**Robot joint servo with two U brackets**

**Who and why**
- A consumer brand of build-it-yourself robot kits needs one joint module for arms and legs.
- One bracket holds the servo's body and the other swings. Children and hobbyists bolt modules together.

**Performance**
- 25 kg cm class: 2.75 N m at stall and 0.92 N m lasting, at 6.8 V
- 350°/s unloaded; travel ±135°
- 2.8 kg held at the swinging bracket's mounting face
- Position set by pulses of 500 to 2500 µs; supply 4.8 to 6.8 V

**Size and surroundings**
- Body 40 × 20 mm in plan, lead exit apart, to suit existing kits
- Whole module, brackets in line and without its lead, within 72 × 22 × 62 mm and 100 g
- Outdoor play in dust and water: IP66
- No screw head above the module's outermost bracket faces, so that modules can lie side by side

**Must mate with**
- Standard 25-tooth servo horns: 5.8 mm spline, M3 centre thread
- Kit frames: four 3 mm holes on a 14 mm circle round a 6 mm hole, in both brackets; the swinging one adds a row above and below at the same 9.9 mm pitch
- Three-pole servo sockets at 2.54 mm pitch

**Brand**
- The brand's pink must show on the body and survive handling.

**Volume, cost and maker**
- 50,000 a year
- Ex-works cost no more than 9 US dollars
- Made under contract by a maker of small gears and servos. Its finest gear cutter is module 0.3, and it can't cut an outside spline as fine as the 25-tooth one.

---

**What the joint has to carry**

The 2.8 kg weigh 27.5 N. With the axis level and the mounting face 27.5 mm out, they ask 27.5 × 0.0275 = 0.76 N m, within the lasting 0.92 N m. Stall, at 2.75 N m, sizes the gears, bearings and spline.

**Fitting motor and gears into a 20 mm body**

1. **The motor stands upright at the far end.** A brushed motor of Ø16 × 18 fits a 16.2 bore with 1.9 mm of wall each side. Laid across the body, its 18 mm would leave 1 mm a side, with no room for its 4.3 mm of shaft.

2. **The ratio is 299:1.** The motor runs free at 17,800 rpm and stalls at 12 mN m on 6.8 V. The speed target allows at most 17,800 / 58.3 = 305:1. The torque target, at an estimated 78% efficiency, asks at least 2.75 / (0.012 × 0.78) = 294:1.

3. **Four spur meshes.** They are 9:51, 12:48, 9:36 and 10:33. Three meshes would need 6.7:1 each. A ten-tooth last pinion of module 0.5 then wants a wheel of 33 mm, in a room 17.7 mm wide. Shrinking that wheel to fit needs module 0.25, finer than the cutter.

4. **The gears fold back on two lines.** The first and third gears turn on one Ø2 pin, 10.85 mm from the output. The second gear stands over the motor, at 19.85 mm. Its wheel is a bell that covers the dome carrying its lower bush.

5. **Steel where it is slow, brass where it is fast.** The two slow meshes are case-hardened 16MnCr5 on both sides. Their flanks see an estimated 2,200 MPa at stall, of about 2,400 allowed. A margin of 8% on an estimate doesn't prove them; a stall test has to. The fast meshes each pair brass with steel: a brass motor pinion and a brass second wheel. Brass cuts quickly, which serves the cost.

**Carrying the output at both ends**

6. **Two ball bearings on the output gear.** The tooth force at stall is 2.75 / 0.00775 = 355 N. By its position between the bearings, the upper (6 × 10 × 2.5) takes 99 N of a static 220, and the lower (6 × 13 × 3.5) 256 N of 440. The lower one sits inside the gear's skirt, partly under the teeth, which saves 1.4 mm of height.

7. **A second support below.** With the axis upright and only one arm, the payload's 0.76 N m over the bearings' 8.1 mm spacing would add 93 N to each. That could bring the upper to 192 of 220 N. So an idler disc turns on a Ø5.8 stub of the bottom cover and shares the load, once its 0.1 mm of radial play is taken up. A third ball bearing would cost more for a support that carries no torque.

8. **The output gear is moulded in steel.** The 25-tooth spline is fixed and can't be cut here, so metal injection moulding forms it. The gear teeth and bearing seats are finished afterwards.

9. **A potentiometer reads the output.** It sits under the gear deck, and its blade is gripped in a slot of the output gear without play. A magnetic encoder would wear less, but the cost aim rules it out.

**A body that is heat sink, gear frame and seal**

10. **The middle case is extruded 6063 aluminium.** At the rated torque the motor takes about 1.3 A and sheds 1.3² × 1.7 = 2.9 W. Glued into the case, it passes that heat outside; a plastic case would hold it in. A die casting would save machining, but its alloys take dye poorly, and the pink has to be anodised.

11. **Covers and gear deck are moulded PA6-GF30.** At 50,000 a year, moulds pay for bosses, bearing seats and ribs made in one shot. The top cover's corners grip the deck, so that upper and lower shaft seats line up.

12. **The seals pass inside the screws.** Each joint has a 0.7 mm silicone cord in a groove 0.53 deep, squeezed by a quarter. O-rings seal the shaft and the four case screws, and a rubber grommet the lead.

**Brackets that clear the body at 135°**

13. **Reach 27.5 mm.** At 135° the long bracket's inner edge passes the body's side by 25.5 × 0.707 − 10 × 0.707 − 10 = 0.96 mm. At a reach of 26 it would touch.

14. **Both are 2 mm 5052 sheet, 20 wide.** The centre screw's head is 1.65 high and hides in the arm; in 1.5 mm sheet it would stand proud. The arms' own screws are countersunk. Across its three holes the drive arm's section modulus is 64 mm³, so at stall it bends at no more than 2,750 / 64 = 43 MPa.

15. **The drive disc carries the torque.** Four M2.5 screws at 7 mm from the axis take 2.75 / (4 × 0.007) = 98 N each.

**Wiring**

The FR4 board lies under the potentiometer, beside the motor. Two wires go to the motor and three to the potentiometer, all soldered. The three-wire lead leaves through the grommet to a bought plug rated 3 A lasting and 5 A peak; stall takes 3.6 A.

**How each piece is made**

- Middle case: extruded, sawn, machined, anodised pink
- Top cover, bottom cover, gear deck: injection-moulded
- Output gear: metal-injection-moulded, turned, hobbed, teeth hardened, seats ground, outer shaft plated
- Pinions: turned and hobbed; the three steel ones hardened
- Wheels: turned, broached to their pinions' teeth, hobbed; the third hardened
- Pin bushes: turned brass
- Discs: turned 6061, tapped, anodised; the drive disc is broached
- Brackets: stamped in progressive dies, countersunk, anodised
- Grommet: compression-moulded NBR
- Control board: FR4, etched, populated and reflowed
- Bought: motor, potentiometer, bearings, centre pin, seals, screws, washer, lead, plug, tie

**Order of assembly**

1. Press the wheels onto their pinions and the motor pinion onto its shaft.
2. Press the bushes into the deck. Slide the first gear in from the side, then fit the centre pin, lower bearing and motor.
3. Fit bushes, shaft seal and upper bearing in the top cover.
4. Lay the deck in the middle case, with glue on the motor. Add the seal, output gear, second gear, third gear and top cover.
5. From below, turn the potentiometer until its blade drops in, push it home and glue it.
6. Fit the lower seal and solder the wires to the board. Fit the grommet and bottom cover, then the four case screws with their O-rings.
7. Draw the drive disc onto its spline with a screw, so that no push goes through the bearings. Fit the idler disc, short bracket and long bracket.

For service both brackets and the drive disc come off first, since they cover the case screws.

**Check against the brief**

- Stall torque 2.75 N m: 0.012 × 299 × 0.78 = 2.8 calculated. The margin is 2% and the efficiency estimated: to be tested.
- Lasting 0.92 N m: to be tested for motor heat.
- 350°/s: 17,800 / 299 × 6 = 357°/s calculated, before the drag of gears and shaft seal, which may take 2%; to be tested.
- 2.8 kg at the mounting face: 0.76 N m, within the lasting rating, so it holds if that does. A load centred beyond about 33 mm from the axis exceeds it.
- ±135°: the swinging bracket clears the body by 0.96 mm, which an overshoot of about 2° would use up. On one side the web can push the lead along only as far as about 110°, so full travel is met only with the lead laid over the top cover and the short bracket's upper arm. Beside the drive disc's hub its 1.1 mm wires have 3.3 mm of height. Its own twist tie holds it, through a hole in the arm and round the arm's edge, just outside the 29.3 mm that the swinging bracket reaches. The lead is sold in a hank, so the kit's instructions show this route. Its slack has to be tried over the full swing.
- Pulses and supply: to be tested. At 5 V stall falls to about 2.0 N m, below the 25 kg cm class.
- Body 40 × 20 mm: met.
- Module 64 × 20 × 55.6 mm with its brackets in line, of 72 × 22 × 62 allowed: met.
- Mass 90 g, of 100 allowed: met by estimate, to be weighed.
- IP66: to be tested for the case; the plug isn't sealed. A standard socket gives it nothing to seal on, so a question to the buyer: will the kit's controller box enclose both?
- Flush heads: met, with a low head on the idler's screw. A usual pan head of 2.4 mm would lie 0.04 mm inside the bracket's face, but the output's 0.2 mm of end play can lift the bracket and would leave it 0.16 mm proud. The low head of 2 mm lies 0.45 mm inside and stays 0.45 − 0.2 = 0.25 mm inside. The swinging bracket's eight countersunk heads are drawn level with its faces, so the tolerance of their sinks may only go deeper.
- Spline (25 teeth, 5.8 mm, M3 thread), frame holes (3 mm on a 14 mm circle round 6 mm, rows at 9.9 mm) and plug (2.54 mm pitch): met as drawn.
- Pink body: met; wear to be tested.
- 50,000 a year: the moulds and progressive dies suit it.
- 9 dollars: not costed; a priced parts list has to show it before release. The potentiometer, plain idler, brass fast gears and stamped brackets serve it.

Weak spots that stay open:
- The fast brass gears wear first under long heavy load; a running test has to show how long they last.
- The centre pin, taken as point-loaded, bends at 184 N × 6.6 mm / 0.785 mm³ = 1,550 MPa at stall. That is high even for hardened steel. The bending has to be worked out with the load spread along the pinion, then tried at stall; if the pin doesn't hold, it and its bores must be larger.
- There is no brake, end stop or current sensor. The controller's software, which the model doesn't show, has to limit travel and cut the drive to a third after a second of stall.

**Trapped fingers and a hot motor**

- If the software hangs, a stalled motor sheds 3.6² × 1.7 = 22 W in a child's hands. Protection against that is missed: one motor wire needs a thermal fuse on the can. It has to fit the 5.2 mm between the can and the bottom cover's floor and pass 3.6 A for the second of stall that the software allows. A stall test has to give the temperature at which it opens.
- From about 90° on, the bracket's inner edge is within 25.5 − 10 = 15.5 mm of the body's side and, 10 mm off the axis, can trap a finger with up to 2.75 / 0.01 = 275 N. From that angle on the controller's software has to turn back as soon as the potentiometer shows the bracket blocked on its way in. The force reached until then has to be tested. Hung software would not let go, so a watchdog apart from it must cut the motor.

The model that follows doesn't have the thermal fuse or the watchdog yet. Both of them, the centre pin, the costing, the buyer's answer on the plug, the test of the trapping force, the trial of the lead and the other tests named above hold up its release.

design.py (build123d, millimetres) builds the pieces and their assembly, and ends with product, the parts list, where each made piece names the folder of its shop programs. Its other words: bodies: what moves as one, the first standing still; joins: how the copies of a body hold; joints: a tree, each at 0 in the pose drawn; couples: gears, screws, belts and cables; cables: drawn only; order: each copy with the way it comes from, and how far; show: about six seconds of the product at work; stands: false if it is held, hung or bolted down; mounted: what a wall, door or bench holds; slack: loose by nature, but captive; in_place: wound, tied or threaded where it sits; yearly: how many are made in a year; spec: the ratings, loads, sizes and flows of such a product; drives: what moves each axis; tools: tool points with their payload. Part 1 of 2:

FILE: design.py
"""Dual-shaft 25 kg cm robot servo with its discs and two U brackets."""

from math import acos, atan, cos, degrees, pi, radians, sin, sqrt, tan

from build123d import *


# Case. The output axis is x = 0, y = 0; the cable end is +x.
CASE_L, CASE_W, CASE_R = 40, 20, 1.5
BOTTOM_H, MIDDLE_H, TOP_H = 11.5, 16.5, 12.5
CASE_H = BOTTOM_H + MIDDLE_H + TOP_H
CABLE_END = 10
CASE_X = CABLE_END - CASE_L / 2
DRAFT = 0.5
BEVEL_W, BEVEL_H, BEVEL_R = 1.2, 2, 1.5
SCREW_INSET, RECESS_DEPTH = 2.3, 2.3
CORNERS = [(CASE_X + i * (CASE_L / 2 - SCREW_INSET), j * (CASE_W / 2 - SCREW_INSET)) for i in (-1, 1) for j in (-1, 1)]
BOSS_D, OUTPUT_BOSS_H, IDLER_BOSS_H = 13, 0.8, 1.6
IDLER_COLLAR_D, IDLER_COLLAR_H = 7, 0.2
PIP_D, PIP_H = 1.6, 0.2
COVER_WALL, COVER_FLOOR = 1.15, 1.5
SEAM_CUT, SEAM_R = 0.8, 2.4  # the seams' corners are cut off this far inside the screws, and rounded
SPIGOT_INSET, LIP_H, LIP_LEAD_IN = 1.2, 1, 0.2  # the deck's edge and the middle case's lip, with 0.05 a side inside the walls
DECK_GRIP = 0.1  # the top cover's four solid corners stand in so far, and hold the deck 0.05 tight
SEAL_CORD, SEAL_DEPTH, SEAL_LAND, SEAL_NOTCH_W = 0.7, 0.53, 0.4, 1.8  # squeezed by a quarter, in a groove filled to about 85 %
RECESS_BACK_R, RECESS_FLOOR = 3.3, 1.4
CASE_SCREW_D, CASE_SCREW_L, CASE_HOLE_D, CASE_PILOT_D = 2, 33, 2.2, 1.5
RING_CORD, RING_DEPTH, SCREW_RING_SEAT_D = 0.5, 0.4, 3.2
MIDDLE_WALL, MOTOR_BORE_D, MOTOR_RING_D, HORN_R = 2, 16.2, 18.8, 0.4
PIN_CLEAR_D, PIN_CLEAR_DEPTH = 6.5, 3.5

# Gear train, 299 : 1. A gear is (module, teeth, shift, addendum in modules, thinning); pressure angle 20 degrees.
PRESSURE_ANGLE, ROOT_FILLET = 20, 0.35  # the fillet in modules
PINION, WHEEL = (0.85, 0.01), (1, 0.045)  # short pinion teeth keep a land at the tip; 0.055 of backlash bears centres 0.075 short
MOTOR_PINION, FIRST_WHEEL = (0.3, 9, 0.5, *PINION), (0.3, 51, -0.5, *WHEEL)  # module 0.3, the finest hob
FIRST_PINION, SECOND_WHEEL = (0.3, 12, 0.5, *PINION), (0.3, 48, -0.5, *WHEEL)
SECOND_PINION, THIRD_WHEEL = (0.4, 9, 0.5, *PINION), (0.4, 36, -0.5, *WHEEL)
THIRD_PINION, OUTPUT_WHEEL = (0.5, 10, 0.5, *PINION), (0.5, 33, -0.3, *WHEEL)
SPLINE_TEETH, SPLINE_D, SPLINE_ROOT_D, SPLINE_LAND = 25, 5.8, 5.2, 0.1  # the standard 25T servo spline
CENTRE_X = -OUTPUT_WHEEL[0] * ((OUTPUT_WHEEL[1] + THIRD_PINION[1]) / 2 + OUTPUT_WHEEL[2] + THIRD_PINION[2])
MOTOR_X = CENTRE_X - FIRST_WHEEL[0] * (FIRST_WHEEL[1] + MOTOR_PINION[1]) / 2
PIN_D, PIN_BORE_D, PIN_RELIEF_D, CENTRE_PIN_L = 2, 2.03, 2.2, 14  # a pin of 2, the smallest reamer; such a bore is too small to grind after hardening
PIVOT_D, PIVOT_L, PIVOT_COLLAR_D = 1.99, 1.8, 2.8  # the second pinion is too small for that bore, so it is solid and turns on its own pivots
BUSH_D, BUSH_BORE_D, BUSH_L, BUSH_BOSS_D = 3.5, 2.02, 2, 5.5
PRESS, HARD_PRESS = 0.03, 0.015  # interference; less in a hardened wheel
EDGE, LEAD_IN, END_PLAY = 0.1, 0.2, 0.2  # broken edge; chamfer of a fit; end play of each shaft, and room for the mouldings' scatter
FIRST_STUB_D, SECOND_STUB_D, THIRD_STUB_D = 3.9, 4, 5.4  # a pinion's teeth are topped to this where its wheel sits

# Heights in the gear room, from the seam under the top cover. Gears that overlap stand twice their end play apart.
GEAR_GAP, HUB_PROUD = 2 * END_PLAY, 0.15
FIRST_WHEEL_W, SECOND_WHEEL_W, OUTPUT_W, THIRD_WHEEL_W = 0.9, 1.8, 3.8, 1.9
FIRST_WHEEL_Z = -0.4
SECOND_WHEEL_Z = FIRST_WHEEL_Z + FIRST_WHEEL_W + GEAR_GAP
OUTPUT_Z = SECOND_WHEEL_Z + SECOND_WHEEL_W + GEAR_GAP
THIRD_WHEEL_Z = OUTPUT_Z + OUTPUT_W + GEAR_GAP
UPPER_BEARING_Z = THIRD_WHEEL_Z + THIRD_WHEEL_W + GEAR_GAP
UPPER_BUSH_Z, SHOULDER_Z = UPPER_BEARING_Z - EDGE, UPPER_BEARING_Z - END_PLAY
FIRST_PINION_Z, THIRD_PINION_Z = FIRST_WHEEL_Z - HUB_PROUD, OUTPUT_Z
FIRST_PINION_L, FIRST_STUB_L = THIRD_PINION_Z - END_PLAY / 4 - FIRST_PINION_Z, HUB_PROUD + FIRST_WHEEL_W
THIRD_PINION_L = UPPER_BUSH_Z - END_PLAY / 2 - THIRD_PINION_Z
THIRD_STUB_L = THIRD_PINION_Z + THIRD_PINION_L - THIRD_WHEEL_Z
LOWER_BUSH_TOP = FIRST_PINION_Z - END_PLAY / 4
CENTRE_PIN_Z = LOWER_BUSH_TOP - BUSH_L
BELL_D, BELL_BORE_D, BELL_EDGE, SECOND_STUB_L = 8.8, 7, 0.3, 1.8
BELL_H = THIRD_WHEEL_Z - GEAR_GAP - SECOND_WHEEL_Z
BELL_DEPTH = BELL_H - SECOND_STUB_L
SECOND_PINION_Z = SECOND_WHEEL_Z + BELL_DEPTH - EDGE - PIVOT_L
SECOND_PINION_L = UPPER_BUSH_Z - END_PLAY / 2 + PIVOT_L - SECOND_PINION_Z
DOME_BUSH_TOP = SECOND_PINION_Z + PIVOT_L - END_PLAY / 2
DOME_D, DOME_BORE_D, WINDOW_Z = 6.2, 4.1, 2.1
MOTOR_PINION_Z, MOTOR_PINION_L, MOTOR_PINION_BORE_D = -1.2, 2.2, 1.45
DECK_FOOT_Z, DECK_UNDER_Z, RECESS_Z, DECK_TOP_Z, RECESS_D = -3.3, -1.6, -0.7, 0.4, 16
RIM_W, RIM_Z, RIM_GAP_Z, RIM_LEAD_IN = 1, 2, 0.9, 0.3  # the deck's rim, lower where the first wheel slides in
HOLD_RIB_X, HOLD_RIB_H = -4.6, 0.8  # the top cover's ribs that hold the deck down
SPLINE_Z, SHAFT_TOP_Z, NOSE_D, NOSE_L = 13, 18.1, 5, 0.4
BEARING_BORE, BEARING_RELIEF, BEARING_BOSS_D = 6, 0.2, 12.4
BEARING_D, BEARING_W, INNER_RING_D, OUTER_RING_BORE = 10, 2.5, 7.2, 8.8  # upper ball bearing, MR106
LOWER_BEARING_D, LOWER_BEARING_W, LOWER_INNER_RING_D, LOWER_OUTER_RING_BORE = 13, 3.5, 8, 11.2  # lower ball bearing, 618/6
LOWER_BEARING_Z, SKIRT_D, SHOULDER_D, DECK_SHOULDER_D = 1, 14.6, 6.5, 7.6
JOURNAL_D, GEAR_SEAT_D = BEARING_BORE - 0.01, LOWER_BEARING_D + 0.01  # the upper bearing is pressed into its moulding, the lower onto its own; the output gear slips into the upper and over the lower
SEAL_JOURNAL_D = JOURNAL_D - 0.03  # leaves room for the plating
SHAFT_RING_SEAT_D, SHAFT_RING_SEAT_L, SHAFT_HOLE_D = 6.76, 0.75, 6.3
SLOT_L, SLOT_W, SLOT_DEPTH, SLOT_RELIEF_D, SLOT_LEAD_IN = 3.8, 1.75, 2.3, 2.3, 0.3  # the slot grips the edges of the potentiometer's blade by 0.05
SHAFT_THREAD_D, SHAFT_THREAD_L, SHAFT_CORE_D, SHAFT_CORE_L = 3, 6, 2.5, 7.5

# Motor, potentiometer and board.
MOTOR_D, MOTOR_L, MOTOR_BOSS_D, MOTOR_BOSS_H, MOTOR_SEAT_D = 16, 18, 6.4, 1, 9
MOTOR_PILOT_D = MOTOR_BOSS_D - PRESS  # the deck centres the motor, which sets the first mesh
MOTOR_SHAFT_D, MOTOR_TAG_Y, MOTOR_TAG_L = 1.5, 6, 1.5
MOTOR_SHAFT_L = MOTOR_PINION_Z + MOTOR_PINION_L - DECK_FOOT_Z
POT_W, POT_H, POT_BUSH_D, POT_BUSH_L = 10.5, 4.5, 4.4, 2.6
POT_SHAFT_D, POT_SHAFT_L, POT_BLADE_L, POT_BLADE_T, POT_TAG_PITCH, POT_TAG_X = 3, 10, 2.5, 1.8, 2.5, -6.5
POT_BOSS_D, POT_RIB, POT_RIB_L, POT_RIB_H = 7, 1, 7, 1.2
GATE_Y, GATE_BOSS_D = 6.5, 2  # the deck is gated on a boss beside the potentiometer, where the vestige meets nothing
GLUE_GAP = 0.06
BOARD_T, BOARD_INSET, BOARD_FROM, BOARD_TO = 1, 1.4, -10.4, 7
BOARD_Z = BOTTOM_H - LIP_H - END_PLAY - BOARD_T
RIB_T, RIB_Y, BOARD_RIBS_X = 0.9, 7.6, (-8.5, 3.5)
LEAD_PADS = [(1.1, -2), (1.1, 0), (1.1, 2)]  # signal, supply, ground
MOTOR_PADS = [(-9, -5.3), (-9, 5.3)]
POT_PADS = [(-6.6, 7.2), (-4.9, 7.2), (-3.2, 7.2)]  # 3.3 V, wiper, ground

# Grommet, lead and plug.
GROMMET_Z, GROMMET_L = 8.5, 5.8
GROMMET_ROOT, GROMMET_TIP = (5.6, 3.8), (5, 2.9)  # wide, high
FLANGE_W, FLANGE_H, FLANGE_T = 6.8, 4.6, 1.2
KEEPER_W, KEEPER_T, KEEPER_BELOW, KEEPER_HOOK = 7.2, 1.7, 3.2, 0.8  # bears on the wall beside and under the notch, and on the lip above it
NECK_W, NECK_BELOW, NECK_SQUEEZE, WIRE_GRIP_D = 5, 1.6, 0.2, 0.85  # the rubber is squeezed in its notch and grips each wire
WIRE_D, MOTOR_WIRE_D, POT_WIRE_D = 1.1, 0.9, 0.7
PLUG_L, PLUG_W, PLUG_T, PLUG_PITCH = 14, 7.9, 2.6, 2.54  # three-pole servo plug, 2.54 pitch
TIE_W, TIE_H, TIE_T, TIE_TURN = 8, 5, 0.6, 1.7

# Discs and brackets.
DISC_D, HUB_D, DRIVE_DISC_T, DRIVE_HUB_H, IDLER_DISC_T, IDLER_HUB_H = 20, 9, 2.5, 2, 2, 0.6
HOLE_CIRCLE, DISC_THREAD_D, DISC_EDGE = 14, 2.5, 0.2
SOCKET_D, SOCKET_MOUTH_D, SOCKET_FLOOR, SOCKET_CHIP_ROOM, DISC_HOLE_D = 5.25, 5.9, 1, 0.3, 3.2
SPLINE_GRIP = 0.01  # the socket is this much tight all round on the plated spline
IDLER_BORE_D, IDLER_STUB_D, IDLER_STUB_L, WASHER_SEAT_D, WASHER_SEAT_DEPTH = 6, 5.8, 1.95, 7.5, 1.25  # the idler floats 0.3 each way
IDLER_PILOT_D, IDLER_SOCKET_D, IDLER_SOCKET_Z, IDLER_CORE_D = 2.3, 5.4, 4.6, 9.6
IDLER_HEAD_H = 2  # a usual pan head of 2.4 would stand proud of the bracket when the end play lifts it
SHEET, BRACKET_W = 2, 20
BEND_R = 2
LONG_H, LONG_REACH, SHORT_REACH = 55.6, 27.5, 36.5
SHORT_ARM_X = -19.5  # middle of the short bracket's hole circles
SHORT_H = CASE_H + 2 * SHEET
ARM_END_R = 1
WEB_BORE_D, WEB_HOLE_D, ARM_BORE_D = 6, 3, 6.5
LONG_WEB_ROWS, SHORT_WEB_ROWS = 4, 2
WEB_PITCH = HOLE_CIRCLE * cos(radians(45))
LONG_HOLE_D, LONG_SINK_D, SHORT_HOLE_D, SHORT_SINK_D = 2.7, 4.8, 2.4, 4.1
TIE_HOLES = [(10.8, j * 5) for j in (-1, 1)]  # from the middle of the short bracket's hole circles; just past the case's end, where a tie can pass under the arm
DRIVE_SCREW_L, DISC_SCREW_L = SHEET + DRIVE_DISC_T, SHEET + IDLER_DISC_T  # each ends flush with its disc
BRACKET_SCREW_D, BRACKET_SCREW_L = 2.2, 6.5
BRACKET_PILOT_D, BRACKET_PILOT_DEPTH, BRACKET_BOSS_D, BRACKET_BOSS_H = 1.7, 5.3, 4.5, 6.4
UPPER_SCREWS = [(SHORT_ARM_X, j * HOLE_CIRCLE / 2) for j in (-1, 1)]
LOWER_SCREWS = [(SHORT_ARM_X + i * HOLE_CIRCLE / 2, 0) for i in (-1, 1)]

# Heights over the floor, on which the long bracket lies.
CASE_Z = 6.5
LOWER_SEAM = CASE_Z + BOTTOM_H
UPPER_SEAM = LOWER_SEAM + MIDDLE_H
SWING = 135

UP = (Align.CENTER, Align.CENTER, Align.MIN)
DOWN = (Align.CENTER, Align.CENTER, Align.MAX)


def level(z):
    return Plane.XY.offset(z)


def polar(radius, angle):
    return radius * cos(angle), radius * sin(angle)


def tip_d(gear):
    module, teeth, shift, addendum, _ = gear
    return module * (teeth + 2 * shift + 2 * addendum)


def root_d(gear):
    module, teeth, shift, *_ = gear
    return module * (teeth + 2 * shift - 2.5)


def toothed(gear, thinner=0, topped=None):
    """Involute outline with a tooth on +x; topped cuts the tips to that diameter."""
    module, teeth, shift, _, thinning = gear
    pressure = radians(PRESSURE_ANGLE)
    base, root = module * teeth / 2 * cos(pressure), root_d(gear) / 2
    tip = (topped or tip_d(gear)) / 2
    thickness = module * (pi / 2 + 2 * shift * tan(pressure)) - thinning - thinner

    def half_angle(radius):
        roll = acos(min(base / radius, 1))
        return thickness / (module * teeth) + tan(pressure) - pressure - tan(roll) + roll

    def both_flanks(points):
        return points, [(x, -y) for x, y in points]

    foot = max(base, root + ROOT_FILLET * module)
    radii = [foot + (tip - foot) * (k / 4) ** 1.5 for k in range(5)]
    flanks = both_flanks([polar(r, half_angle(r)) for r in radii])
    toe_angle = half_angle(foot) + ROOT_FILLET * module / root
    toes = both_flanks([polar(root, toe_angle), polar(1, toe_angle - pi / 2), polar(root - module / 2, toe_angle)])
    with BuildSketch() as tooth:
        with BuildLine():
            for flank, (toe, heading, sunk) in zip(flanks, toes):
                Spline(flank)
                TangentArc(toe, flank[0], tangent=heading)
                Polyline(toe, sunk, (sunk[0], 0))
            RadiusArc(flanks[0][-1], flanks[1][-1], tip)
        make_face()
    with BuildSketch() as outline:
        Circle(root)
        with PolarLocations(0, teeth):
            add(tooth.sketch)
    return outline.sketch


def spline_points(grip=0):
    """Corners of the 25T serration; grip narrows it all round."""
    tip, root, pitch = SPLINE_D / 2 - grip, SPLINE_ROOT_D / 2 - grip, 2 * pi / SPLINE_TEETH
    tooth = [(tip, -SPLINE_LAND / 2 / tip), (tip, SPLINE_LAND / 2 / tip), (root, (pitch - SPLINE_LAND / root) / 2), (root, (pitch + SPLINE_LAND / root) / 2)]
    return [polar(radius, k * pitch + angle) for k in range(SPLINE_TEETH) for radius, angle in tooth]


def spline(z, grip=0):
    with BuildSketch(level(z)) as outline:
        Polygon(*spline_points(grip), align=None)
    return outline.sketch


def turned(*points):
    """Half section through the axis from (diameter, height) pairs."""
    with BuildSketch(Plane.XZ) as section:
        with BuildLine():
            Polyline([(d / 2, z) for d, z in points], close=True)
        make_face()
    return section.sketch


def case_outline():
    with BuildSketch() as outline:
        with Locations((CASE_X, 0)):
            RectangleRounded(CASE_L, CASE_W, CASE_R)
    return outline.sketch


def seam_outline(inset, grip=0):
    """The line of the seals, deck, lip and inner walls, so far inside the case's faces. It passes inside the four screws; grip moves its corners further in."""
    cut = 2 * (SCREW_INSET - inset) + sqrt(2) * (SEAM_CUT + inset + grip)
    with BuildSketch() as outline:
        with Locations((CASE_X, 0)):
            Rectangle(CASE_L - 2 * inset, CASE_W - 2 * inset)
        chamfer(outline.vertices(), cut)
        if inset < SEAM_R:
            fillet(outline.vertices(), SEAM_R - inset)
    return outline.sketch


def corner_patches(radius):
    """At each case screw: a round of that radius, run out square past both faces of the case."""
    reach = SCREW_INSET + 1
    with BuildSketch() as patches:
        for x, y in CORNERS:
            with Locations((x + (reach if x > CASE_X else -reach) / 2, y + (reach if y > 0 else -reach) / 2)):
                RectangleRounded(2 * radius + reach, 2 * radius + reach, radius)
    return patches.sketch


def cover_shape(height):
    """A cover's plain outside from its seam at z = 0 up: drafted sides and a blended bevel."""
    with BuildPart() as shape:
        extrude(case_outline(), amount=height - BEVEL_H, taper=DRAFT)
        extrude(shape.faces().sort_by(Axis.Z)[-1], amount=BEVEL_H, taper=degrees(atan(BEVEL_W / BEVEL_H)))
        fillet(shape.edges().filter_by_position(Axis.Z, height - BEVEL_H - 0.01, height - BEVEL_H + 0.01), BEVEL_R)
    return shape.part


def cover_room(height, grip=0):
    """A cover's hollow from its seam at z = 0 up, with the seal's groove. The groove's outer wall is notched where it grazes a screw."""
    with BuildPart() as room:
        extrude(seam_outline(COVER_WALL, grip), amount=height - COVER_FLOOR, taper=DRAFT)
        chamfer(room.edges().group_by(Axis.Z)[-1], 0.9, 0.6)
        with BuildSketch():
            add(seam_outline(SEAL_LAND))
            for x, y in CORNERS:
                with Locations(Location((x, y, 0), 45 if (x > CASE_X) == (y > 0) else -45)):
                    Rectangle(2 * (SEAM_CUT + COVER_WALL - EDGE), SEAL_NOTCH_W)
        extrude(amount=SEAL_DEPTH)
    return room.part


def top_cover_skin():
    with BuildPart() as skin:
        add(cover_shape(TOP_H))
        with BuildSketch(level(TOP_H)):
            Circle(BOSS_D / 2)
        extrude(amount=OUTPUT_BOSS_H, taper=25)
        fillet(skin.edges().group_by(Axis.Z)[-1], 0.5)
        with BuildSketch(level(TOP_H - RECESS_DEPTH)):
            add(corner_patches(SCREW_INSET))
        extrude(amount=RECESS_DEPTH, taper=-2, mode=Mode.SUBTRACT)
        with Locations(level(TOP_H - RECESS_DEPTH)), Locations(*CORNERS):
            Cylinder(SCREW_RING_SEAT_D / 2, RING_DEPTH, align=DOWN, mode=Mode.SUBTRACT)
        with Locations(level(TOP_H)), Locations(*UPPER_SCREWS):
            Cylinder(BRACKET_PILOT_D / 2, BRACKET_PILOT_DEPTH, align=DOWN, mode=Mode.SUBTRACT)
    return skin.part


def make_top_cover():
    ceiling, bearing_top = TOP_H - COVER_FLOOR, UPPER_BEARING_Z + BEARING_W
    with BuildPart() as room:
        add(cover_room(TOP_H, DECK_GRIP))
        with BuildSketch(level(TOP_H - RECESS_DEPTH - RECESS_FLOOR)):  # behind the screw recesses
            add(corner_patches(RECESS_BACK_R))
        extrude(amount=RECESS_DEPTH, taper=-2, mode=Mode.SUBTRACT)
        with BuildSketch(level(TOP_H - BRACKET_BOSS_H)):  # bosses for the short bracket's screws
            with Locations(*[(x, y * 1.2) for x, y in UPPER_SCREWS]):
                SlotCenterToCenter(0.2 * HOLE_CIRCLE, BRACKET_BOSS_D, rotation=90)
        extrude(amount=BRACKET_BOSS_H, taper=-DRAFT, mode=Mode.SUBTRACT)
        with BuildSketch(level(RIM_GAP_Z)):  # ribs that hold the deck down
            with Locations((HOLD_RIB_X, 0)), GridLocations(0, CASE_W - 2 * COVER_WALL, 1, 2):
                Rectangle(RIB_T, 2 * HOLD_RIB_H)
        with BuildSketch(level(RIM_Z)):
            with Locations((CABLE_END - CASE_L + COVER_WALL, 0)):
                Rectangle(2 * HOLD_RIB_H, RIB_T)
        extrude(amount=ceiling, taper=-DRAFT, mode=Mode.SUBTRACT)
        with BuildSketch(level(UPPER_BEARING_Z)):  # one pad ties the pins' bosses to the bearing's
            Circle(BEARING_BOSS_D / 2)
            with Locations((CENTRE_X, 0), (MOTOR_X, 0)):
                Circle(BUSH_BOSS_D / 2)
            with Locations((MOTOR_X / 2, 0)):
                Rectangle(-MOTOR_X, RIB_T)
        extrude(amount=ceiling - UPPER_BEARING_Z, mode=Mode.SUBTRACT)
    with BuildPart() as cover:
        add(top_cover_skin())
        add(room.part, mode=Mode.SUBTRACT)
        with BuildSketch(level(TOP_H - RECESS_DEPTH)):
            with Locations(*CORNERS):
                Circle(CASE_SCREW_D / 2 + 0.05)
        extrude(amount=RECESS_DEPTH - TOP_H, taper=-DRAFT, mode=Mode.SUBTRACT)
        seat, ring_top = BEARING_D - PRESS, bearing_top + SHAFT_RING_SEAT_L
        revolve(turned((0, UPPER_BEARING_Z), (seat + 0.6, UPPER_BEARING_Z), (seat, UPPER_BEARING_Z + 0.3), (seat, bearing_top), (OUTER_RING_BORE, bearing_top),
                       (OUTER_RING_BORE, bearing_top + EDGE), (SHAFT_RING_SEAT_D, bearing_top + EDGE), (SHAFT_RING_SEAT_D, ring_top), (SHAFT_HOLE_D, ring_top),
                       (SHAFT_HOLE_D, TOP_H + OUTPUT_BOSS_H), (0, TOP_H + OUTPUT_BOSS_H)), Axis.Z, mode=Mode.SUBTRACT)
        with Locations((CENTRE_X, 0, UPPER_BUSH_Z), (MOTOR_X, 0, UPPER_BUSH_Z)):
            Cylinder((BUSH_D - PRESS) / 2, BUSH_L, align=UP, mode=Mode.SUBTRACT)
        with Locations((CENTRE_X, 0, UPPER_BUSH_Z)):
            Cylinder(PIN_D / 2 + EDGE, BUSH_L + END_PLAY, align=UP, mode=Mode.SUBTRACT)
    return cover.part


def bottom_cover_skin():
    with BuildPart() as skin:
        with Locations(Location((0, 0, BOTTOM_H), (180, 0, 0))):
            add(cover_shape(BOTTOM_H))
        face, stub_end = IDLER_COLLAR_H - IDLER_BOSS_H, -IDLER_BOSS_H - IDLER_STUB_L
        revolve(turned((0, 0), (BOSS_D, 0), (BOSS_D - 1, face), (IDLER_COLLAR_D + 2 * IDLER_COLLAR_H, face), (IDLER_COLLAR_D, -IDLER_BOSS_H), (IDLER_STUB_D, -IDLER_BOSS_H),
                       (IDLER_STUB_D, stub_end + 0.3), (IDLER_STUB_D - 0.6, stub_end), (0, stub_end)), Axis.Z)
        with Locations(*CORNERS[2:]):
            Cone(PIP_D / 2 - PIP_H, PIP_D / 2, PIP_H, align=DOWN)
        with Locations((0, 0, stub_end)):
            Cylinder(IDLER_PILOT_D / 2, IDLER_SOCKET_Z - 1 - stub_end, align=UP, mode=Mode.SUBTRACT)
        with Locations(*LOWER_SCREWS):
            Cylinder(BRACKET_PILOT_D / 2, BRACKET_PILOT_DEPTH, align=UP, mode=Mode.SUBTRACT)
    return skin.part


def make_bottom_cover():
    boss_top = BOTTOM_H + MIDDLE_H + DECK_FOOT_Z - MOTOR_L - END_PLAY - EDGE
    with BuildPart() as room:
        with Locations(Location((0, 0, BOTTOM_H), (180, 0, 0))):
            add(cover_room(BOTTOM_H))
        with BuildSketch(level(COVER_FLOOR)):  # cores out the idler boss
            Circle(IDLER_CORE_D / 2)
        extrude(amount=IDLER_COLLAR_H - IDLER_BOSS_H, taper=5)
        with BuildSketch(level(IDLER_SOCKET_Z)):
            Circle(IDLER_SOCKET_D / 2 - 0.2)
        extrude(amount=-IDLER_SOCKET_Z - 1, taper=-2, mode=Mode.SUBTRACT)
        with BuildSketch(level(boss_top)):  # the short bracket's screw bosses end just under the motor
            (outer_x, _), inner = LOWER_SCREWS
            with Locations((outer_x - 1, 0)):
                SlotCenterToCenter(2, BRACKET_BOSS_D)
            with Locations(inner):
                Circle(BRACKET_BOSS_D / 2)
        extrude(amount=-boss_top, taper=-DRAFT, mode=Mode.SUBTRACT)
        for xs, top in ((BOARD_RIBS_X, BOARD_Z), ([BOARD_FROM - 0.2 - RIB_T / 2], BOARD_Z + BOARD_T - EDGE)):  # ribs under and behind the board
            with BuildSketch(level(top)):
                with Locations(*[(x, j * (RIB_Y + 1)) for x in xs for j in (-1, 1)]):
                    Rectangle(RIB_T, 2)
            extrude(amount=-top, taper=-DRAFT, mode=Mode.SUBTRACT)
    with BuildPart() as cover:
        add(bottom_cover_skin())
        add(room.part, mode=Mode.SUBTRACT)
        with BuildSketch(level(COVER_FLOOR + BEVEL_H)):
            with Locations(*CORNERS):
                Circle(CASE_PILOT_D / 2)
        extrude(amount=BOTTOM_H, taper=-DRAFT, mode=Mode.SUBTRACT)
        with BuildSketch(level(GROMMET_Z - NECK_BELOW)):  # notch for the grommet
            with Locations((CABLE_END - COVER_WALL / 2, 0)):
                Rectangle(2 * COVER_WALL, NECK_W)
        extrude(amount=BOTTOM_H, taper=-1, mode=Mode.SUBTRACT)
    return cover.part


def middle_case_hollow(bore_d):
    """The extrusion's voids: the motor's bore, and the room for potentiometer and board."""
    with BuildSketch() as hollow:
        add(seam_outline(MIDDLE_WALL))
        with Locations((MOTOR_X, 0)):
            Rectangle(CASE_L, CASE_W, align=(Align.MAX, Align.CENTER), mode=Mode.SUBTRACT)
            Circle(MOTOR_RING_D / 2, mode=Mode.SUBTRACT)
        fillet(hollow.vertices().group_by(Axis.X)[0], HORN_R)
        with Locations((MOTOR_X, 0)):
            Circle(bore_d / 2)
    return hollow.sketch


def make_middle_case():
    with BuildPart() as case:
        extrude(case_outline(), amount=MIDDLE_H)
        extrude(seam_outline(SPIGOT_INSET), amount=-LIP_H)
        chamfer(case.edges().group_by(Axis.Z)[0], LIP_LEAD_IN)
        with BuildSketch(level(-LIP_H)):
            add(middle_case_hollow(MOTOR_BORE_D))
            with Locations(*CORNERS):
                Circle(CASE_HOLE_D / 2)
        extrude(amount=MIDDLE_H + LIP_H, mode=Mode.SUBTRACT)
        with BuildSketch(level(MIDDLE_H)):  # rebate for the deck
            add(seam_outline(COVER_WALL))
        extrude(amount=DECK_UNDER_Z, mode=Mode.SUBTRACT)
        with Locations((CENTRE_X, 0, MIDDLE_H)):
            Cylinder(PIN_CLEAR_D / 2, PIN_CLEAR_DEPTH, align=DOWN, mode=Mode.SUBTRACT)
    return case.part


def deck_openings():
    """What the lower mould half forms through the deck: the pinion's room with its window, and the potentiometer's bore."""
    with BuildPart() as openings:
        with Locations((MOTOR_X, 0, DECK_UNDER_Z)):
            Cone(MOTOR_PILOT_D / 2, DOME_D / 2, WINDOW_Z - DECK_UNDER_Z, align=UP)
        split(bisect_by=Plane.YZ.offset(CENTRE_X - RECESS_D / 2))
        with Locations((MOTOR_X, 0, DECK_UNDER_Z)):
            Cone(DOME_BORE_D / 2 + 0.05, DOME_BORE_D / 2, WINDOW_Z - DECK_UNDER_Z, align=UP)
        with Locations((0, 0, DECK_FOOT_Z)):
            Cylinder((POT_BUSH_D + GLUE_GAP) / 2, POT_BUSH_L + END_PLAY, align=UP)
    return openings.part


def deck_gate(length):
    """The gate's boss under the deck; in the mould it runs on as the sprue."""
    with BuildPart() as boss:
        with Locations((0, GATE_Y, DECK_UNDER_Z)):
            Cone(GATE_BOSS_D / 2 - length * tan(radians(DRAFT)), GATE_BOSS_D / 2, length, align=DOWN)
    return boss.part


def make_gear_deck():
    seat, seat_top = BEARING_BORE + PRESS, LOWER_BEARING_Z + LOWER_BEARING_W - EDGE
    edge = CASE_W / 2 - SPIGOT_INSET
    with BuildPart() as deck:
        with BuildSketch(level(DECK_UNDER_Z)):
            add(seam_outline(SPIGOT_INSET))
        extrude(amount=RIM_Z - DECK_UNDER_Z, taper=DRAFT)
        chamfer(deck.edges().group_by(Axis.Z)[-1], RIM_LEAD_IN)
        with BuildSketch(level(DECK_TOP_Z)):
            add(seam_outline(SPIGOT_INSET + RIM_W))
        extrude(amount=RIM_Z, mode=Mode.SUBTRACT)
        revolve(turned((0, 0), (DECK_SHOULDER_D, 0), (DECK_SHOULDER_D, LOWER_BEARING_Z), (seat, LOWER_BEARING_Z), (seat, seat_top - 0.3), (seat - 0.6, seat_top), (0, seat_top)), Axis.Z)
        with BuildSketch(Plane.YZ.offset(CENTRE_X)):  # the first wheel's way in: over the rim, and past a flat on the bearing's post
            with BuildLine():
                side = [(edge - RIM_LEAD_IN, RIM_GAP_Z), (edge, RIM_GAP_Z - RIM_LEAD_IN), (edge, TOP_H)]
                Polyline(*side, *[(-y, z) for y, z in reversed(side)], close=True)
            make_face()
        extrude(amount=RECESS_D / 2, both=True, mode=Mode.SUBTRACT)
        with Locations((CENTRE_X, 0, RECESS_Z)):
            Cylinder(RECESS_D / 2 - EDGE / 2, RIM_Z, align=UP, mode=Mode.SUBTRACT)
        with Locations((MOTOR_X, 0, RECESS_Z)):
            Cone(DOME_D / 2 + 0.03, DOME_D / 2 - 0.1, DOME_BUSH_TOP - EDGE - RECESS_Z, align=UP)
        with BuildSketch(level(DECK_UNDER_Z)):  # seats of motor and potentiometer, boss of the centre pin
            Circle(POT_BOSS_D / 2)
            with Locations((MOTOR_X, 0)):
                Circle(MOTOR_SEAT_D / 2)
                Circle(MOTOR_PILOT_D / 2, mode=Mode.SUBTRACT)
            with Locations((CENTRE_X, 0)):
                Circle(BUSH_BOSS_D / 2)
        extrude(amount=DECK_FOOT_Z - DECK_UNDER_Z)
        with BuildSketch(level(DECK_UNDER_Z)):  # ribs beside the potentiometer
            with GridLocations(0, POT_W + POT_RIB + 0.2, 1, 2):
                Rectangle(POT_RIB_L, POT_RIB)
        extrude(amount=DECK_FOOT_Z - POT_RIB_H - DECK_UNDER_Z)
        add(deck_gate(DECK_UNDER_Z - DECK_FOOT_Z + POT_RIB_H))
        with Locations((MOTOR_X, 0, DECK_FOOT_Z)):  # lead-in for the motor
            Cone(MOTOR_PILOT_D / 2 + 0.3, MOTOR_PILOT_D / 2, 0.3, align=UP, mode=Mode.SUBTRACT)
        add(deck_openings(), mode=Mode.SUBTRACT)
        with Locations((0, 0, DECK_UNDER_Z)):
            Cone(POT_SHAFT_D / 2 + 0.12, POT_SHAFT_D / 2 + 0.18, seat_top - DECK_UNDER_Z, align=UP, mode=Mode.SUBTRACT)
        with Locations((CENTRE_X, 0, LOWER_BUSH_TOP), (MOTOR_X, 0, DOME_BUSH_TOP)):
            Cylinder((BUSH_D - PRESS) / 2, BUSH_L, align=DOWN, mode=Mode.SUBTRACT)
    return deck.part


def wheel_seat(gear, stub_d, start, end):
    """What is taken off a pinion's teeth where its wheel sits, with a lead-in at start. The topped teeth key into the wheel, which stops against the full ones."""
    seat, outside, lead_in = stub_d + PRESS, 2 * tip_d(gear), LEAD_IN if end > start else -LEAD_IN
    return turned((seat - 2 * LEAD_IN, start), (outside, start), (outside, end), (seat, end), (seat, start + lead_in))


def socket_bore(gear):
    """The drill that clears a pinion's root fillets."""
    return round(root_d(gear) + 2 * ROOT_FILLET * gear[0], 1)


def pinion_socket(gear, stub_d, press=PRESS):
    """A wheel's toothed hole, tight on the flanks and tips of its pinion's stub."""
    with BuildSketch() as socket:
        add(toothed(gear, thinner=press, topped=stub_d + PRESS - press))
        Circle(socket_bore(gear) / 2)
    return socket.sketch


def flat_wheel(gear, width, socket):
    with BuildPart() as wheel:
        with BuildSketch():
            add(toothed(gear))
            add(socket, mode=Mode.SUBTRACT)
        extrude(amount=width)
    return wheel.part


def make_motor_pinion():
    with BuildPart() as part:
        with BuildSketch():
            add(toothed(MOTOR_PINION))
            Circle(MOTOR_PINION_BORE_D / 2, mode=Mode.SUBTRACT)
        extrude(amount=MOTOR_PINION_L)
    return part.part


def make_first_pinion():
    """The bore is relieved under the wheel, so that the press fit can't close it on the pin."""
    tips = tip_d(FIRST_PINION)
    with BuildPart() as pinion:
        extrude(toothed(FIRST_PINION), amount=FIRST_PINION_L)
        revolve(wheel_seat(FIRST_PINION, FIRST_STUB_D, 0, FIRST_STUB_L), Axis.Z, mode=Mode.SUBTRACT)
        revolve(turned((tips - 2 * LEAD_IN, FIRST_PINION_L), (tips + 2 * LEAD_IN, FIRST_PINION_L), (tips + 2 * LEAD_IN, FIRST_PINION_L - 2 * LEAD_IN)), Axis.Z, mode=Mode.SUBTRACT)
        Cylinder(PIN_BORE_D / 2, FIRST_PINION_L, align=UP, mode=Mode.SUBTRACT)
        Cylinder(PIN_RELIEF_D / 2, FIRST_STUB_L, align=UP, mode=Mode.SUBTRACT)
    return pinion.part


def make_second_pinion():
    """Solid, with a pivot and a thrust collar at each end."""
    teeth_z = PIVOT_L + EDGE
    with BuildPart() as pinion:
        Cylinder(PIVOT_D / 2, SECOND_PINION_L, align=UP)
        chamfer(pinion.edges().filter_by(GeomType.CIRCLE), LEAD_IN)
        with Locations((0, 0, PIVOT_L)):
            Cylinder(PIVOT_COLLAR_D / 2, SECOND_PINION_L - 2 * PIVOT_L, align=UP)
        with BuildSketch(level(teeth_z)):
            add(toothed(SECOND_PINION))
        extrude(amount=SECOND_PINION_L - 2 * teeth_z)
        revolve(wheel_seat(SECOND_PINION, SECOND_STUB_D, teeth_z, teeth_z + SECOND_STUB_L), Axis.Z, mode=Mode.SUBTRACT)
    return pinion.part


def make_third_pinion():
    with BuildPart() as pinion:
        extrude(toothed(THIRD_PINION), amount=THIRD_PINION_L)
        revolve(wheel_seat(THIRD_PINION, THIRD_STUB_D, THIRD_PINION_L, THIRD_PINION_L - THIRD_STUB_L), Axis.Z, mode=Mode.SUBTRACT)
        Cylinder(PIN_BORE_D / 2, THIRD_PINION_L, align=UP, mode=Mode.SUBTRACT)
    return pinion.part


def make_first_wheel():
    return flat_wheel(FIRST_WHEEL, FIRST_WHEEL_W, pinion_socket(FIRST_PINION, FIRST_STUB_D))


def make_second_wheel():
    with BuildPart() as wheel:
        extrude(toothed(SECOND_WHEEL), amount=SECOND_WHEEL_W)
        Cylinder(BELL_D / 2, BELL_H, align=UP)
        chamfer(wheel.edges().group_by(Axis.Z)[-1], BELL_EDGE)
        Cylinder(BELL_BORE_D / 2, BELL_DEPTH, align=UP, mode=Mode.SUBTRACT)
        extrude(pinion_socket(SECOND_PINION, SECOND_STUB_D), amount=BELL_H, mode=Mode.SUBTRACT)
    return wheel.part


def make_third_wheel():
    return flat_wheel(THIRD_WHEEL, THIRD_WHEEL_W, pinion_socket(THIRD_PINION, THIRD_STUB_D, HARD_PRESS))


def output_spline(under=0):
    """Straight, so that its flanks bear along their length, with a lead-in at the top; under leaves room for plating."""
    foot, top = SPLINE_Z - LOWER_BEARING_Z, SHAFT_TOP_Z - NOSE_L - LOWER_BEARING_Z
    with BuildPart() as teeth:
        extrude(spline(foot, under), amount=top - foot)
        revolve(turned((SPLINE_D - 2 * LEAD_IN, top), (SPLINE_D + 2 * LEAD_IN, top), (SPLINE_D + 2 * LEAD_IN, top - 2 * LEAD_IN)), Axis.Z, mode=Mode.SUBTRACT)
    return teeth.part


def blade_slot():
    """Takes the potentiometer's blade: a flared mouth, and a relieved middle that leaves four narrow lands to grip it."""
    floor = LOWER_BEARING_W + BEARING_RELIEF
    with BuildPart() as slot:
        with BuildSketch(level(floor)):
            SlotOverall(SLOT_L + 2 * SLOT_LEAD_IN, SLOT_W + 2 * SLOT_LEAD_IN)
        extrude(amount=SLOT_LEAD_IN, taper=45)
        with BuildSketch(level(floor)):
            SlotOverall(SLOT_L, SLOT_W)
            Circle(SLOT_RELIEF_D / 2)
        extrude(amount=SLOT_DEPTH)
    return slot.part


def make_output_gear():
    """z = 0 is the end of the skirt, which holds the lower bearing partly below the teeth."""
    wheel, shoulder, seal, foot, top = (z - LOWER_BEARING_Z for z in (OUTPUT_Z, SHOULDER_Z, UPPER_BEARING_Z + BEARING_W, SPLINE_Z, SHAFT_TOP_Z))
    seat, floor = GEAR_SEAT_D, LOWER_BEARING_W + BEARING_RELIEF
    with BuildPart() as gear:
        with BuildSketch(level(wheel)):
            add(toothed(OUTPUT_WHEEL))
        extrude(amount=OUTPUT_W)
        revolve(turned((0, 0), (SKIRT_D, 0), (SKIRT_D, wheel), (SHOULDER_D, wheel), (SHOULDER_D, shoulder), (JOURNAL_D, shoulder), (JOURNAL_D, seal), (SEAL_JOURNAL_D, seal),
                       (SEAL_JOURNAL_D, foot - EDGE), (SEAL_JOURNAL_D - 2 * EDGE, foot), (NOSE_D, foot), (NOSE_D, top), (0, top)), Axis.Z)
        add(output_spline())
        revolve(turned((0, 0), (seat + 2 * LEAD_IN, 0), (seat, LEAD_IN), (seat, LOWER_BEARING_W), (LOWER_OUTER_RING_BORE, LOWER_BEARING_W), (LOWER_OUTER_RING_BORE, floor), (0, floor)),
                Axis.Z, mode=Mode.SUBTRACT)
        add(blade_slot(), mode=Mode.SUBTRACT)
        point = SHAFT_CORE_D / 2 / tan(radians(59))
        revolve(turned((0, top), (SHAFT_THREAD_D, top), (SHAFT_THREAD_D, top - SHAFT_THREAD_L), (SHAFT_CORE_D, top - SHAFT_THREAD_L),
                       (SHAFT_CORE_D, top - SHAFT_CORE_L), (0, top - SHAFT_CORE_L - point)), Axis.Z, mode=Mode.SUBTRACT)
    return gear.part


def make_pin_bush():
    """Knurled outside, so that it holds in a moulded hole. The top goes into the plastic; the pin enters at z = 0."""
    with BuildPart() as bush:
        revolve(turned((BUSH_BORE_D + 2 * LEAD_IN, 0), (BUSH_D, 0), (BUSH_D, BUSH_L - LEAD_IN), (BUSH_D - 2 * LEAD_IN, BUSH_L), (BUSH_BORE_D, BUSH_L), (BUSH_BORE_D, LEAD_IN)), Axis.Z)
    return bush.part


def disc(thickness, hub_h):
    """A disc with its hub up and four M2.5 holes; z = 0 is the face that the bracket lies on."""
    with BuildPart() as part:
        top = thickness + hub_h
        revolve(turned((0, 0), (DISC_D, 0), (DISC_D, thickness - DISC_EDGE), (DISC_D - 2 * DISC_EDGE, thickness), (HUB_D, thickness),
                       (HUB_D, top - DISC_EDGE), (HUB_D - 2 * DISC_EDGE, top), (0, top)), Axis.Z)
        with PolarLocations(HOLE_CIRCLE / 2, 4):
            Cylinder(DISC_THREAD_D / 2, thickness, align=UP, mode=Mode.SUBTRACT)
    return part.part


def make_drive_disc():
    height = DRIVE_DISC_T + DRIVE_HUB_H
    with BuildPart() as part:
        add(disc(DRIVE_DISC_T, DRIVE_HUB_H))
        Cylinder(DISC_HOLE_D / 2, height, align=UP, mode=Mode.SUBTRACT)
        with Locations((0, 0, SOCKET_FLOOR)):
            Cylinder(SOCKET_D / 2, height, align=UP, mode=Mode.SUBTRACT)
        extrude(spline(SOCKET_FLOOR + SOCKET_CHIP_ROOM, SPLINE_GRIP), amount=height, mode=Mode.SUBTRACT)
        with Locations((0, 0, height)):
            Cone(0, SOCKET_MOUTH_D / 2, SOCKET_MOUTH_D / 2, align=DOWN, mode=Mode.SUBTRACT)
    return part.part


def make_idler_disc():
    with BuildPart() as part:
        add(disc(IDLER_DISC_T, IDLER_HUB_H))
        Cylinder(IDLER_BORE_D / 2, IDLER_DISC_T + IDLER_HUB_H, align=UP, mode=Mode.SUBTRACT)
        Cylinder(WASHER_SEAT_D / 2, WASHER_SEAT_DEPTH, align=UP, mode=Mode.SUBTRACT)
    return part.part


def u_bracket(height, reach, hole_d, rows, square_below=False):
    """Arms about the z axis, web at x = reach, middle at z = 0. Arms and web share the discs' hole circle."""
    half_w, back = BRACKET_W / 2, -BRACKET_W / 2
    with BuildPart() as bracket:
        with BuildSketch(Plane.XZ) as side:
            with Locations((back, 0)):
                Rectangle(reach - back, height, align=(Align.MIN, Align.CENTER))
                Rectangle(reach - back - SHEET, height - 2 * SHEET, align=(Align.MIN, Align.CENTER), mode=Mode.SUBTRACT)
            *_, inner, outer = side.vertices().group_by(Axis.X)
            fillet(outer, BEND_R + SHEET)
            fillet(side.vertices().filter_by_position(Axis.X, reach - SHEET - 0.01, reach - SHEET + 0.01), BEND_R)
        extrude(amount=half_w, both=True)
        with BuildSketch():  # round ends
            with Locations((back, 0)):
                Rectangle(half_w, BRACKET_W, align=(Align.MIN, Align.CENTER))
            Circle(half_w, mode=Mode.SUBTRACT)
        extrude(amount=height / 2, both=not square_below, mode=Mode.SUBTRACT)
        if square_below:
            fillet(bracket.edges().filter_by(Axis.Z).filter_by_position(Axis.Z, -height, 0).group_by(Axis.X)[0], ARM_END_R)
        Cylinder(ARM_BORE_D / 2, height, mode=Mode.SUBTRACT)
        with PolarLocations(HOLE_CIRCLE / 2, 4):
            Cylinder(hole_d / 2, height, mode=Mode.SUBTRACT)
        with BuildSketch(Plane.YZ.offset(reach)):
            Circle(WEB_BORE_D / 2)
            with GridLocations(WEB_PITCH, WEB_PITCH, 2, rows):
                Circle(WEB_HOLE_D / 2)
        extrude(amount=-SHEET, mode=Mode.SUBTRACT)
    return bracket.part


def countersunk(bracket, height, sink_d, upper, lower):
    """Sinks the holes that take screws, so that no head stands proud of an arm."""
    with BuildPart() as part:
        add(bracket)
        with Locations(level(height / 2)), Locations(*upper):
            Cone(0, sink_d / 2, sink_d / 2, align=DOWN, mode=Mode.SUBTRACT)
        with Locations(level(-height / 2)), Locations(*lower):
            Cone(sink_d / 2, 0, sink_d / 2, align=UP, mode=Mode.SUBTRACT)
    return part.part


ALONG_ARM = [(i * HOLE_CIRCLE / 2, 0) for i in (-1, 1)]
ACROSS_ARM = [(0, j * HOLE_CIRCLE / 2) for j in (-1, 1)]
DISC_HOLES = ALONG_ARM + ACROSS_ARM
SHORT_ARM = SHORT_REACH + SHORT_ARM_X


def make_long_bracket():
    return countersunk(u_bracket(LONG_H, LONG_REACH, LONG_HOLE_D, LONG_WEB_ROWS), LONG_H, LONG_SINK_D, DISC_HOLES, DISC_HOLES)


def make_short_bracket():
    with BuildPart() as bracket:
        add(countersunk(u_bracket(SHORT_H, SHORT_ARM, SHORT_HOLE_D, SHORT_WEB_ROWS, square_below=True), SHORT_H, SHORT_SINK_D, ACROSS_ARM, ALONG_ARM))
        with Locations(level(SHORT_H / 2)), Locations(*TIE_HOLES):  # the lead's tie goes through one of these and round the arm's edge
            Cylinder(SHORT_HOLE_D / 2, SHEET, align=DOWN, mode=Mode.SUBTRACT)
    return bracket.part

def make_case_seal():
    inset = SPIGOT_INSET - SEAL_CORD / 2
    with BuildPart() as seal:
        with BuildSketch(Plane.YZ.offset(CASE_X)):
            with Locations((CASE_W / 2 - inset, 0)):
                Circle(SEAL_CORD / 2)
        sweep(path=seam_outline(inset).wire())
    return seal.part


def lead_passage(length):
    with BuildPart() as passage:
        with BuildSketch(Plane.YZ.offset(-COVER_WALL - KEEPER_T)):
            with GridLocations(WIRE_D, 0, 3, 1):
                Circle(WIRE_GRIP_D / 2)
            Rectangle(2 * WIRE_D, WIRE_GRIP_D / 2)
        extrude(amount=length)
    return passage.part


def make_grommet():
    """x = 0 is the case's end face, z = 0 the lead's middle. The neck fills the notch up to the case seal."""
    rim, foot = BOTTOM_H - GROMMET_Z, -NECK_BELOW - NECK_SQUEEZE
    with BuildPart() as grommet:
        with BuildSketch(Plane.YZ.offset(FLANGE_T)):
            RectangleRounded(*GROMMET_ROOT, 0.6)
        with BuildSketch(Plane.YZ.offset(GROMMET_L)):
            RectangleRounded(*GROMMET_TIP, 0.6)
        loft()
        with BuildSketch(Plane.YZ):
            RectangleRounded(FLANGE_W, FLANGE_H, 0.5)
        extrude(amount=FLANGE_T)
        with BuildSketch(Plane.XZ):
            with BuildLine():
                Polyline((0, foot), (0, rim), (-SEAL_LAND, rim), (-SEAL_LAND, rim - SEAL_DEPTH), (-COVER_WALL, rim - SEAL_DEPTH), (-COVER_WALL, rim - LIP_H),
                         (-COVER_WALL - EDGE, rim - LIP_H), (-COVER_WALL - EDGE, foot), close=True)
            make_face()
        extrude(amount=NECK_W / 2 + NECK_SQUEEZE, both=True)
        for inset, width, top in ((COVER_WALL + EDGE, KEEPER_W, rim - LIP_H), (MIDDLE_WALL, NECK_W, rim - LIP_H + KEEPER_HOOK)):  # the keeper, and its hook behind the lip
            with BuildSketch(Plane.YZ.offset(-inset)):
                with Locations((0, -KEEPER_BELOW)):
                    RectangleRounded(width, top + KEEPER_BELOW, 0.5, align=(Align.CENTER, Align.MIN))
            extrude(amount=inset - COVER_WALL - KEEPER_T)
        add(lead_passage(GROMMET_L + COVER_WALL + KEEPER_T), mode=Mode.SUBTRACT)
    return grommet.part


LEAD_DRILL, MOTOR_DRILL, POT_DRILL = 0.8, 0.8, 0.6


def board_outline():
    with BuildSketch() as outline:
        with Locations((BOARD_FROM, 0)):
            Rectangle(BOARD_TO - BOARD_FROM, CASE_W, align=(Align.MIN, Align.CENTER))
        add(seam_outline(BOARD_INSET), mode=Mode.INTERSECT)
    return outline.sketch


def make_control_board():
    with BuildPart() as board:
        with BuildSketch():
            add(board_outline())
            for pads, drill in ((LEAD_PADS, LEAD_DRILL), (MOTOR_PADS, MOTOR_DRILL), (POT_PADS, POT_DRILL)):
                with Locations(*pads):
                    Circle(drill / 2, mode=Mode.SUBTRACT)
        extrude(amount=BOARD_T)
    return board.part


# Bought parts.
def make_motor_can():
    with BuildPart() as can:
        Cylinder(MOTOR_D / 2, MOTOR_L, align=DOWN)
        fillet(can.edges().group_by(Axis.Z)[-1], 0.8)
        Cylinder(MOTOR_BOSS_D / 2, MOTOR_BOSS_H, align=UP)
        with Locations((0, 0, -MOTOR_L)):
            Cylinder(MOTOR_BOSS_D / 2 - 0.7, MOTOR_BOSS_H, align=DOWN)
            with GridLocations(0, 2 * MOTOR_TAG_Y, 1, 2):
                Box(1.6, 0.3, MOTOR_TAG_L, align=DOWN)
        with Locations((0, 0, -MOTOR_L)):
            Cylinder(MOTOR_SHAFT_D / 2 + 0.02, 2 * MOTOR_L, align=UP, mode=Mode.SUBTRACT)
    return can.part


def make_motor_rotor():
    with BuildPart() as rotor:
        with Locations((0, 0, -MOTOR_L)):
            Cylinder(MOTOR_SHAFT_D / 2, MOTOR_L + MOTOR_SHAFT_L, align=UP)
        chamfer(rotor.edges().group_by(Axis.Z)[-1], 0.15)
    return rotor.part


def make_potentiometer():
    with BuildPart() as pot:
        with BuildSketch():
            RectangleRounded(POT_W, POT_W, 0.6)
        extrude(amount=-POT_H)
        Cylinder(POT_BUSH_D / 2, POT_BUSH_L, align=UP)
        with Locations((POT_TAG_X + 0.7, 0, 0.5 - POT_H)), GridLocations(0, POT_TAG_PITCH, 1, 3):
            Box(2.4, 1, 0.3)
        with Locations((0, 0, 1 - POT_H)):
            Cylinder(POT_SHAFT_D / 2 + 0.02, POT_H + POT_BUSH_L, align=UP, mode=Mode.SUBTRACT)
    return pot.part


def make_potentiometer_shaft():
    with BuildPart() as shaft:
        with Locations((0, 0, 1 - POT_H)):
            Cylinder(POT_SHAFT_D / 2, POT_H - 1 + POT_SHAFT_L, align=UP)
        with BuildSketch(Plane.YZ):  # the blade's flats, with a lead-in
            flat, root = POT_BLADE_T / 2, POT_SHAFT_L - POT_BLADE_L
            Polygon((flat, root), (POT_SHAFT_D, root), (POT_SHAFT_D, POT_SHAFT_L), (flat - LEAD_IN, POT_SHAFT_L), (flat, POT_SHAFT_L - 2 * LEAD_IN), align=None)
            mirror(about=Plane.YZ)
        extrude(amount=POT_SHAFT_D, both=True, mode=Mode.SUBTRACT)
    return shaft.part


def inner_ring(outside, width):
    with BuildPart() as ring:
        Cylinder(outside / 2, width, align=UP)
        Cylinder(BEARING_BORE / 2, width, align=UP, mode=Mode.SUBTRACT)
        chamfer(ring.edges().filter_by(GeomType.CIRCLE).sort_by(SortBy.RADIUS)[:2], EDGE)
    return ring.part


def outer_ring(outside, width, bore, inner_ring_d):
    cage = inner_ring_d + 0.04
    with BuildPart() as ring:
        revolve(turned((bore, 0), (outside - 2 * EDGE, 0), (outside, EDGE), (outside, width - EDGE), (outside - 2 * EDGE, width), (bore, width),
                       (bore, width - 0.3), (cage, width - 0.3), (cage, 0.3), (bore, 0.3)), Axis.Z)
    return ring.part


def make_inner_ring():
    return inner_ring(INNER_RING_D, BEARING_W)


def make_outer_ring():
    return outer_ring(BEARING_D, BEARING_W, OUTER_RING_BORE, INNER_RING_D)


def make_lower_inner_ring():
    return inner_ring(LOWER_INNER_RING_D, LOWER_BEARING_W)


def make_lower_outer_ring():
    return outer_ring(LOWER_BEARING_D, LOWER_BEARING_W, LOWER_OUTER_RING_BORE, LOWER_INNER_RING_D)


def make_centre_pin():
    with BuildPart() as pin:
        Cylinder(PIN_D / 2, CENTRE_PIN_L, align=UP)
        chamfer(pin.edges().filter_by(GeomType.CIRCLE), LEAD_IN)
    return pin.part


def o_ring(bore):
    with BuildPart() as ring:
        Torus((bore + RING_CORD) / 2, RING_CORD / 2)
    return ring.part


def cross_head_screw(section, top, span):
    with BuildPart() as screw:
        revolve(section, Axis.Z)
        for plane in (Plane.XZ, Plane.YZ):
            with BuildSketch(plane):
                with Locations((0, top)):
                    Trapezoid(span, span / 2, 55, rotation=180, align=(Align.CENTER, Align.MIN))
            extrude(amount=span / 10, both=True, mode=Mode.SUBTRACT)
    return screw.part


def pan_tapping_screw(d, length, head_h=None):
    head_d, head_h = 1.9 * d, head_h or 0.83 * d
    with BuildSketch(Plane.XZ) as section:
        with BuildLine():
            Polyline((0.65 * d, head_h), (0, head_h), (0, -length), (0.1 * d, -length), (d / 2, 0.8 * d - length), (d / 2, 0), (head_d / 2, 0), (head_d / 2, 0.48 * d))
            RadiusArc((head_d / 2, 0.48 * d), (0.65 * d, head_h), -0.4 * d)
        make_face()
    return cross_head_screw(section.sketch, head_h, d)


def countersunk_screw(d, length, head_d, point):
    return cross_head_screw(turned((0, 0), (head_d - 0.2, 0), (head_d - 0.2, -0.1), (d, (d - head_d) / 2), (d, point - length), (d - 1.4 * point, -length), (0, -length)), 0, d)


def make_centre_screw():
    with BuildPart() as screw:
        with BuildSketch(Plane.XZ):
            with BuildLine():
                Polyline((1.15, 1.65), (0, 1.65), (0, -6), (1.15, -6), (1.5, -5.65), (1.5, 0), (2.85, 0), (2.85, 0.25))
                RadiusArc((2.85, 0.25), (1.15, 1.65), -2.6)
            make_face()
        revolve(axis=Axis.Z)
        with BuildSketch(level(1.65)):
            RegularPolygon(1, 6, major_radius=False)
        extrude(amount=-1.1, mode=Mode.SUBTRACT)
    return screw.part


def make_idler_washer():
    with BuildPart() as washer:
        Cylinder(3.5, 0.5, align=UP)
        Cylinder(1.6, 0.5, align=UP, mode=Mode.SUBTRACT)
    return washer.part


def make_plug():
    """The wires enter at z = 0; the sockets open at the top."""
    with BuildPart() as plug:
        Box(PLUG_W, PLUG_T, PLUG_L, align=UP)
        chamfer(plug.edges().filter_by(Axis.Z).group_by(Axis.Y)[0], 0.5)  # the key
        with GridLocations(PLUG_PITCH, 0, 3, 1):
            Box(1.7, 1.7, 3, align=UP, mode=Mode.SUBTRACT)
        with Locations((0, 0, PLUG_L)), GridLocations(PLUG_PITCH, 0, 3, 1):
            Box(0.9, 0.9, 6, align=DOWN, mode=Mode.SUBTRACT)
        with Locations((0, PLUG_T / 2, PLUG_L / 2)), GridLocations(PLUG_PITCH, 0, 3, 1):  # windows of the contacts' latches
            Box(1.5, 0.8, 2.5, mode=Mode.SUBTRACT)
    return plug.part


def make_lead_tie():
    with BuildPart() as tie:
        with BuildSketch(level(-1.5 * TIE_TURN)):
            RectangleRounded(TIE_W, TIE_H, 2.2)
            RectangleRounded(TIE_W - 2 * TIE_T, TIE_H - 2 * TIE_T, 2.2 - TIE_T, mode=Mode.SUBTRACT)
        extrude(amount=3 * TIE_TURN)
        with BuildSketch(level(-TIE_TURN / 2), level(TIE_TURN / 2)):  # three turns
            RectangleRounded(TIE_W + 1, TIE_H + 1, 2.7)
            RectangleRounded(TIE_W - 0.3, TIE_H - 0.3, 2.05, mode=Mode.SUBTRACT)
        extrude(amount=EDGE, both=True, mode=Mode.SUBTRACT)
    return tie.part


# The lead is folded into a hank behind the long bracket, as it is sold: x runs along the hank, y across it, z out of its plane.
HANK = Location((49, 14, 27), (0, 0, -31)) * Location((0, 0, 0), (-90, 0, 0)) * Location((0, 0, 0), (0, 0, 42))
PLUG_AT = HANK * Location((-22.5, -1.2, -1.5), (0, 0, 13)) * Location((0, 0, 0), (0, -90, 0)) * Location((0, 0, 0), (0, 0, 20))
TIE_AT = HANK * Location((0, 0, 0), (0, 90, 90))
RIBBON = Vector(0, 0.6, 0.9)  # from each wire to the next, in the hank
FOLDS = [(-7, 1.9, 0), (0, 1.9, 0), (8, 1.8, 0), (16, 1.6, 0), (24, 1.1, 0), (29.5, 0.3, 0), (32.5, -4, 0), (28, -8.1, 0), (21, -8, 0), (13, -5.7, 0), (6, -3.2, 0), (0, -1.9, 0),
         (-8, -2.4, 0), (-16, -4.5, 2.5), (-23, -7.5, 4), (-28, -5.5, 6.5), (-25, -1.5, 7), (-17, -1.6, 3.5), (-8, -1, 0), (0, -0.7, 0), (6, -2, 0), (13, -4.5, 0), (21, -6.8, 0), (27.5, -6.9, 0),
         (31.2, -4, 0), (28.5, -0.7, 0), (23.5, -0.1, 0), (16, 0.4, 0), (8, 0.6, 0), (0, 0.6, 0), (-9, 0.4, -1), (-16, 0.4, -1.5)]
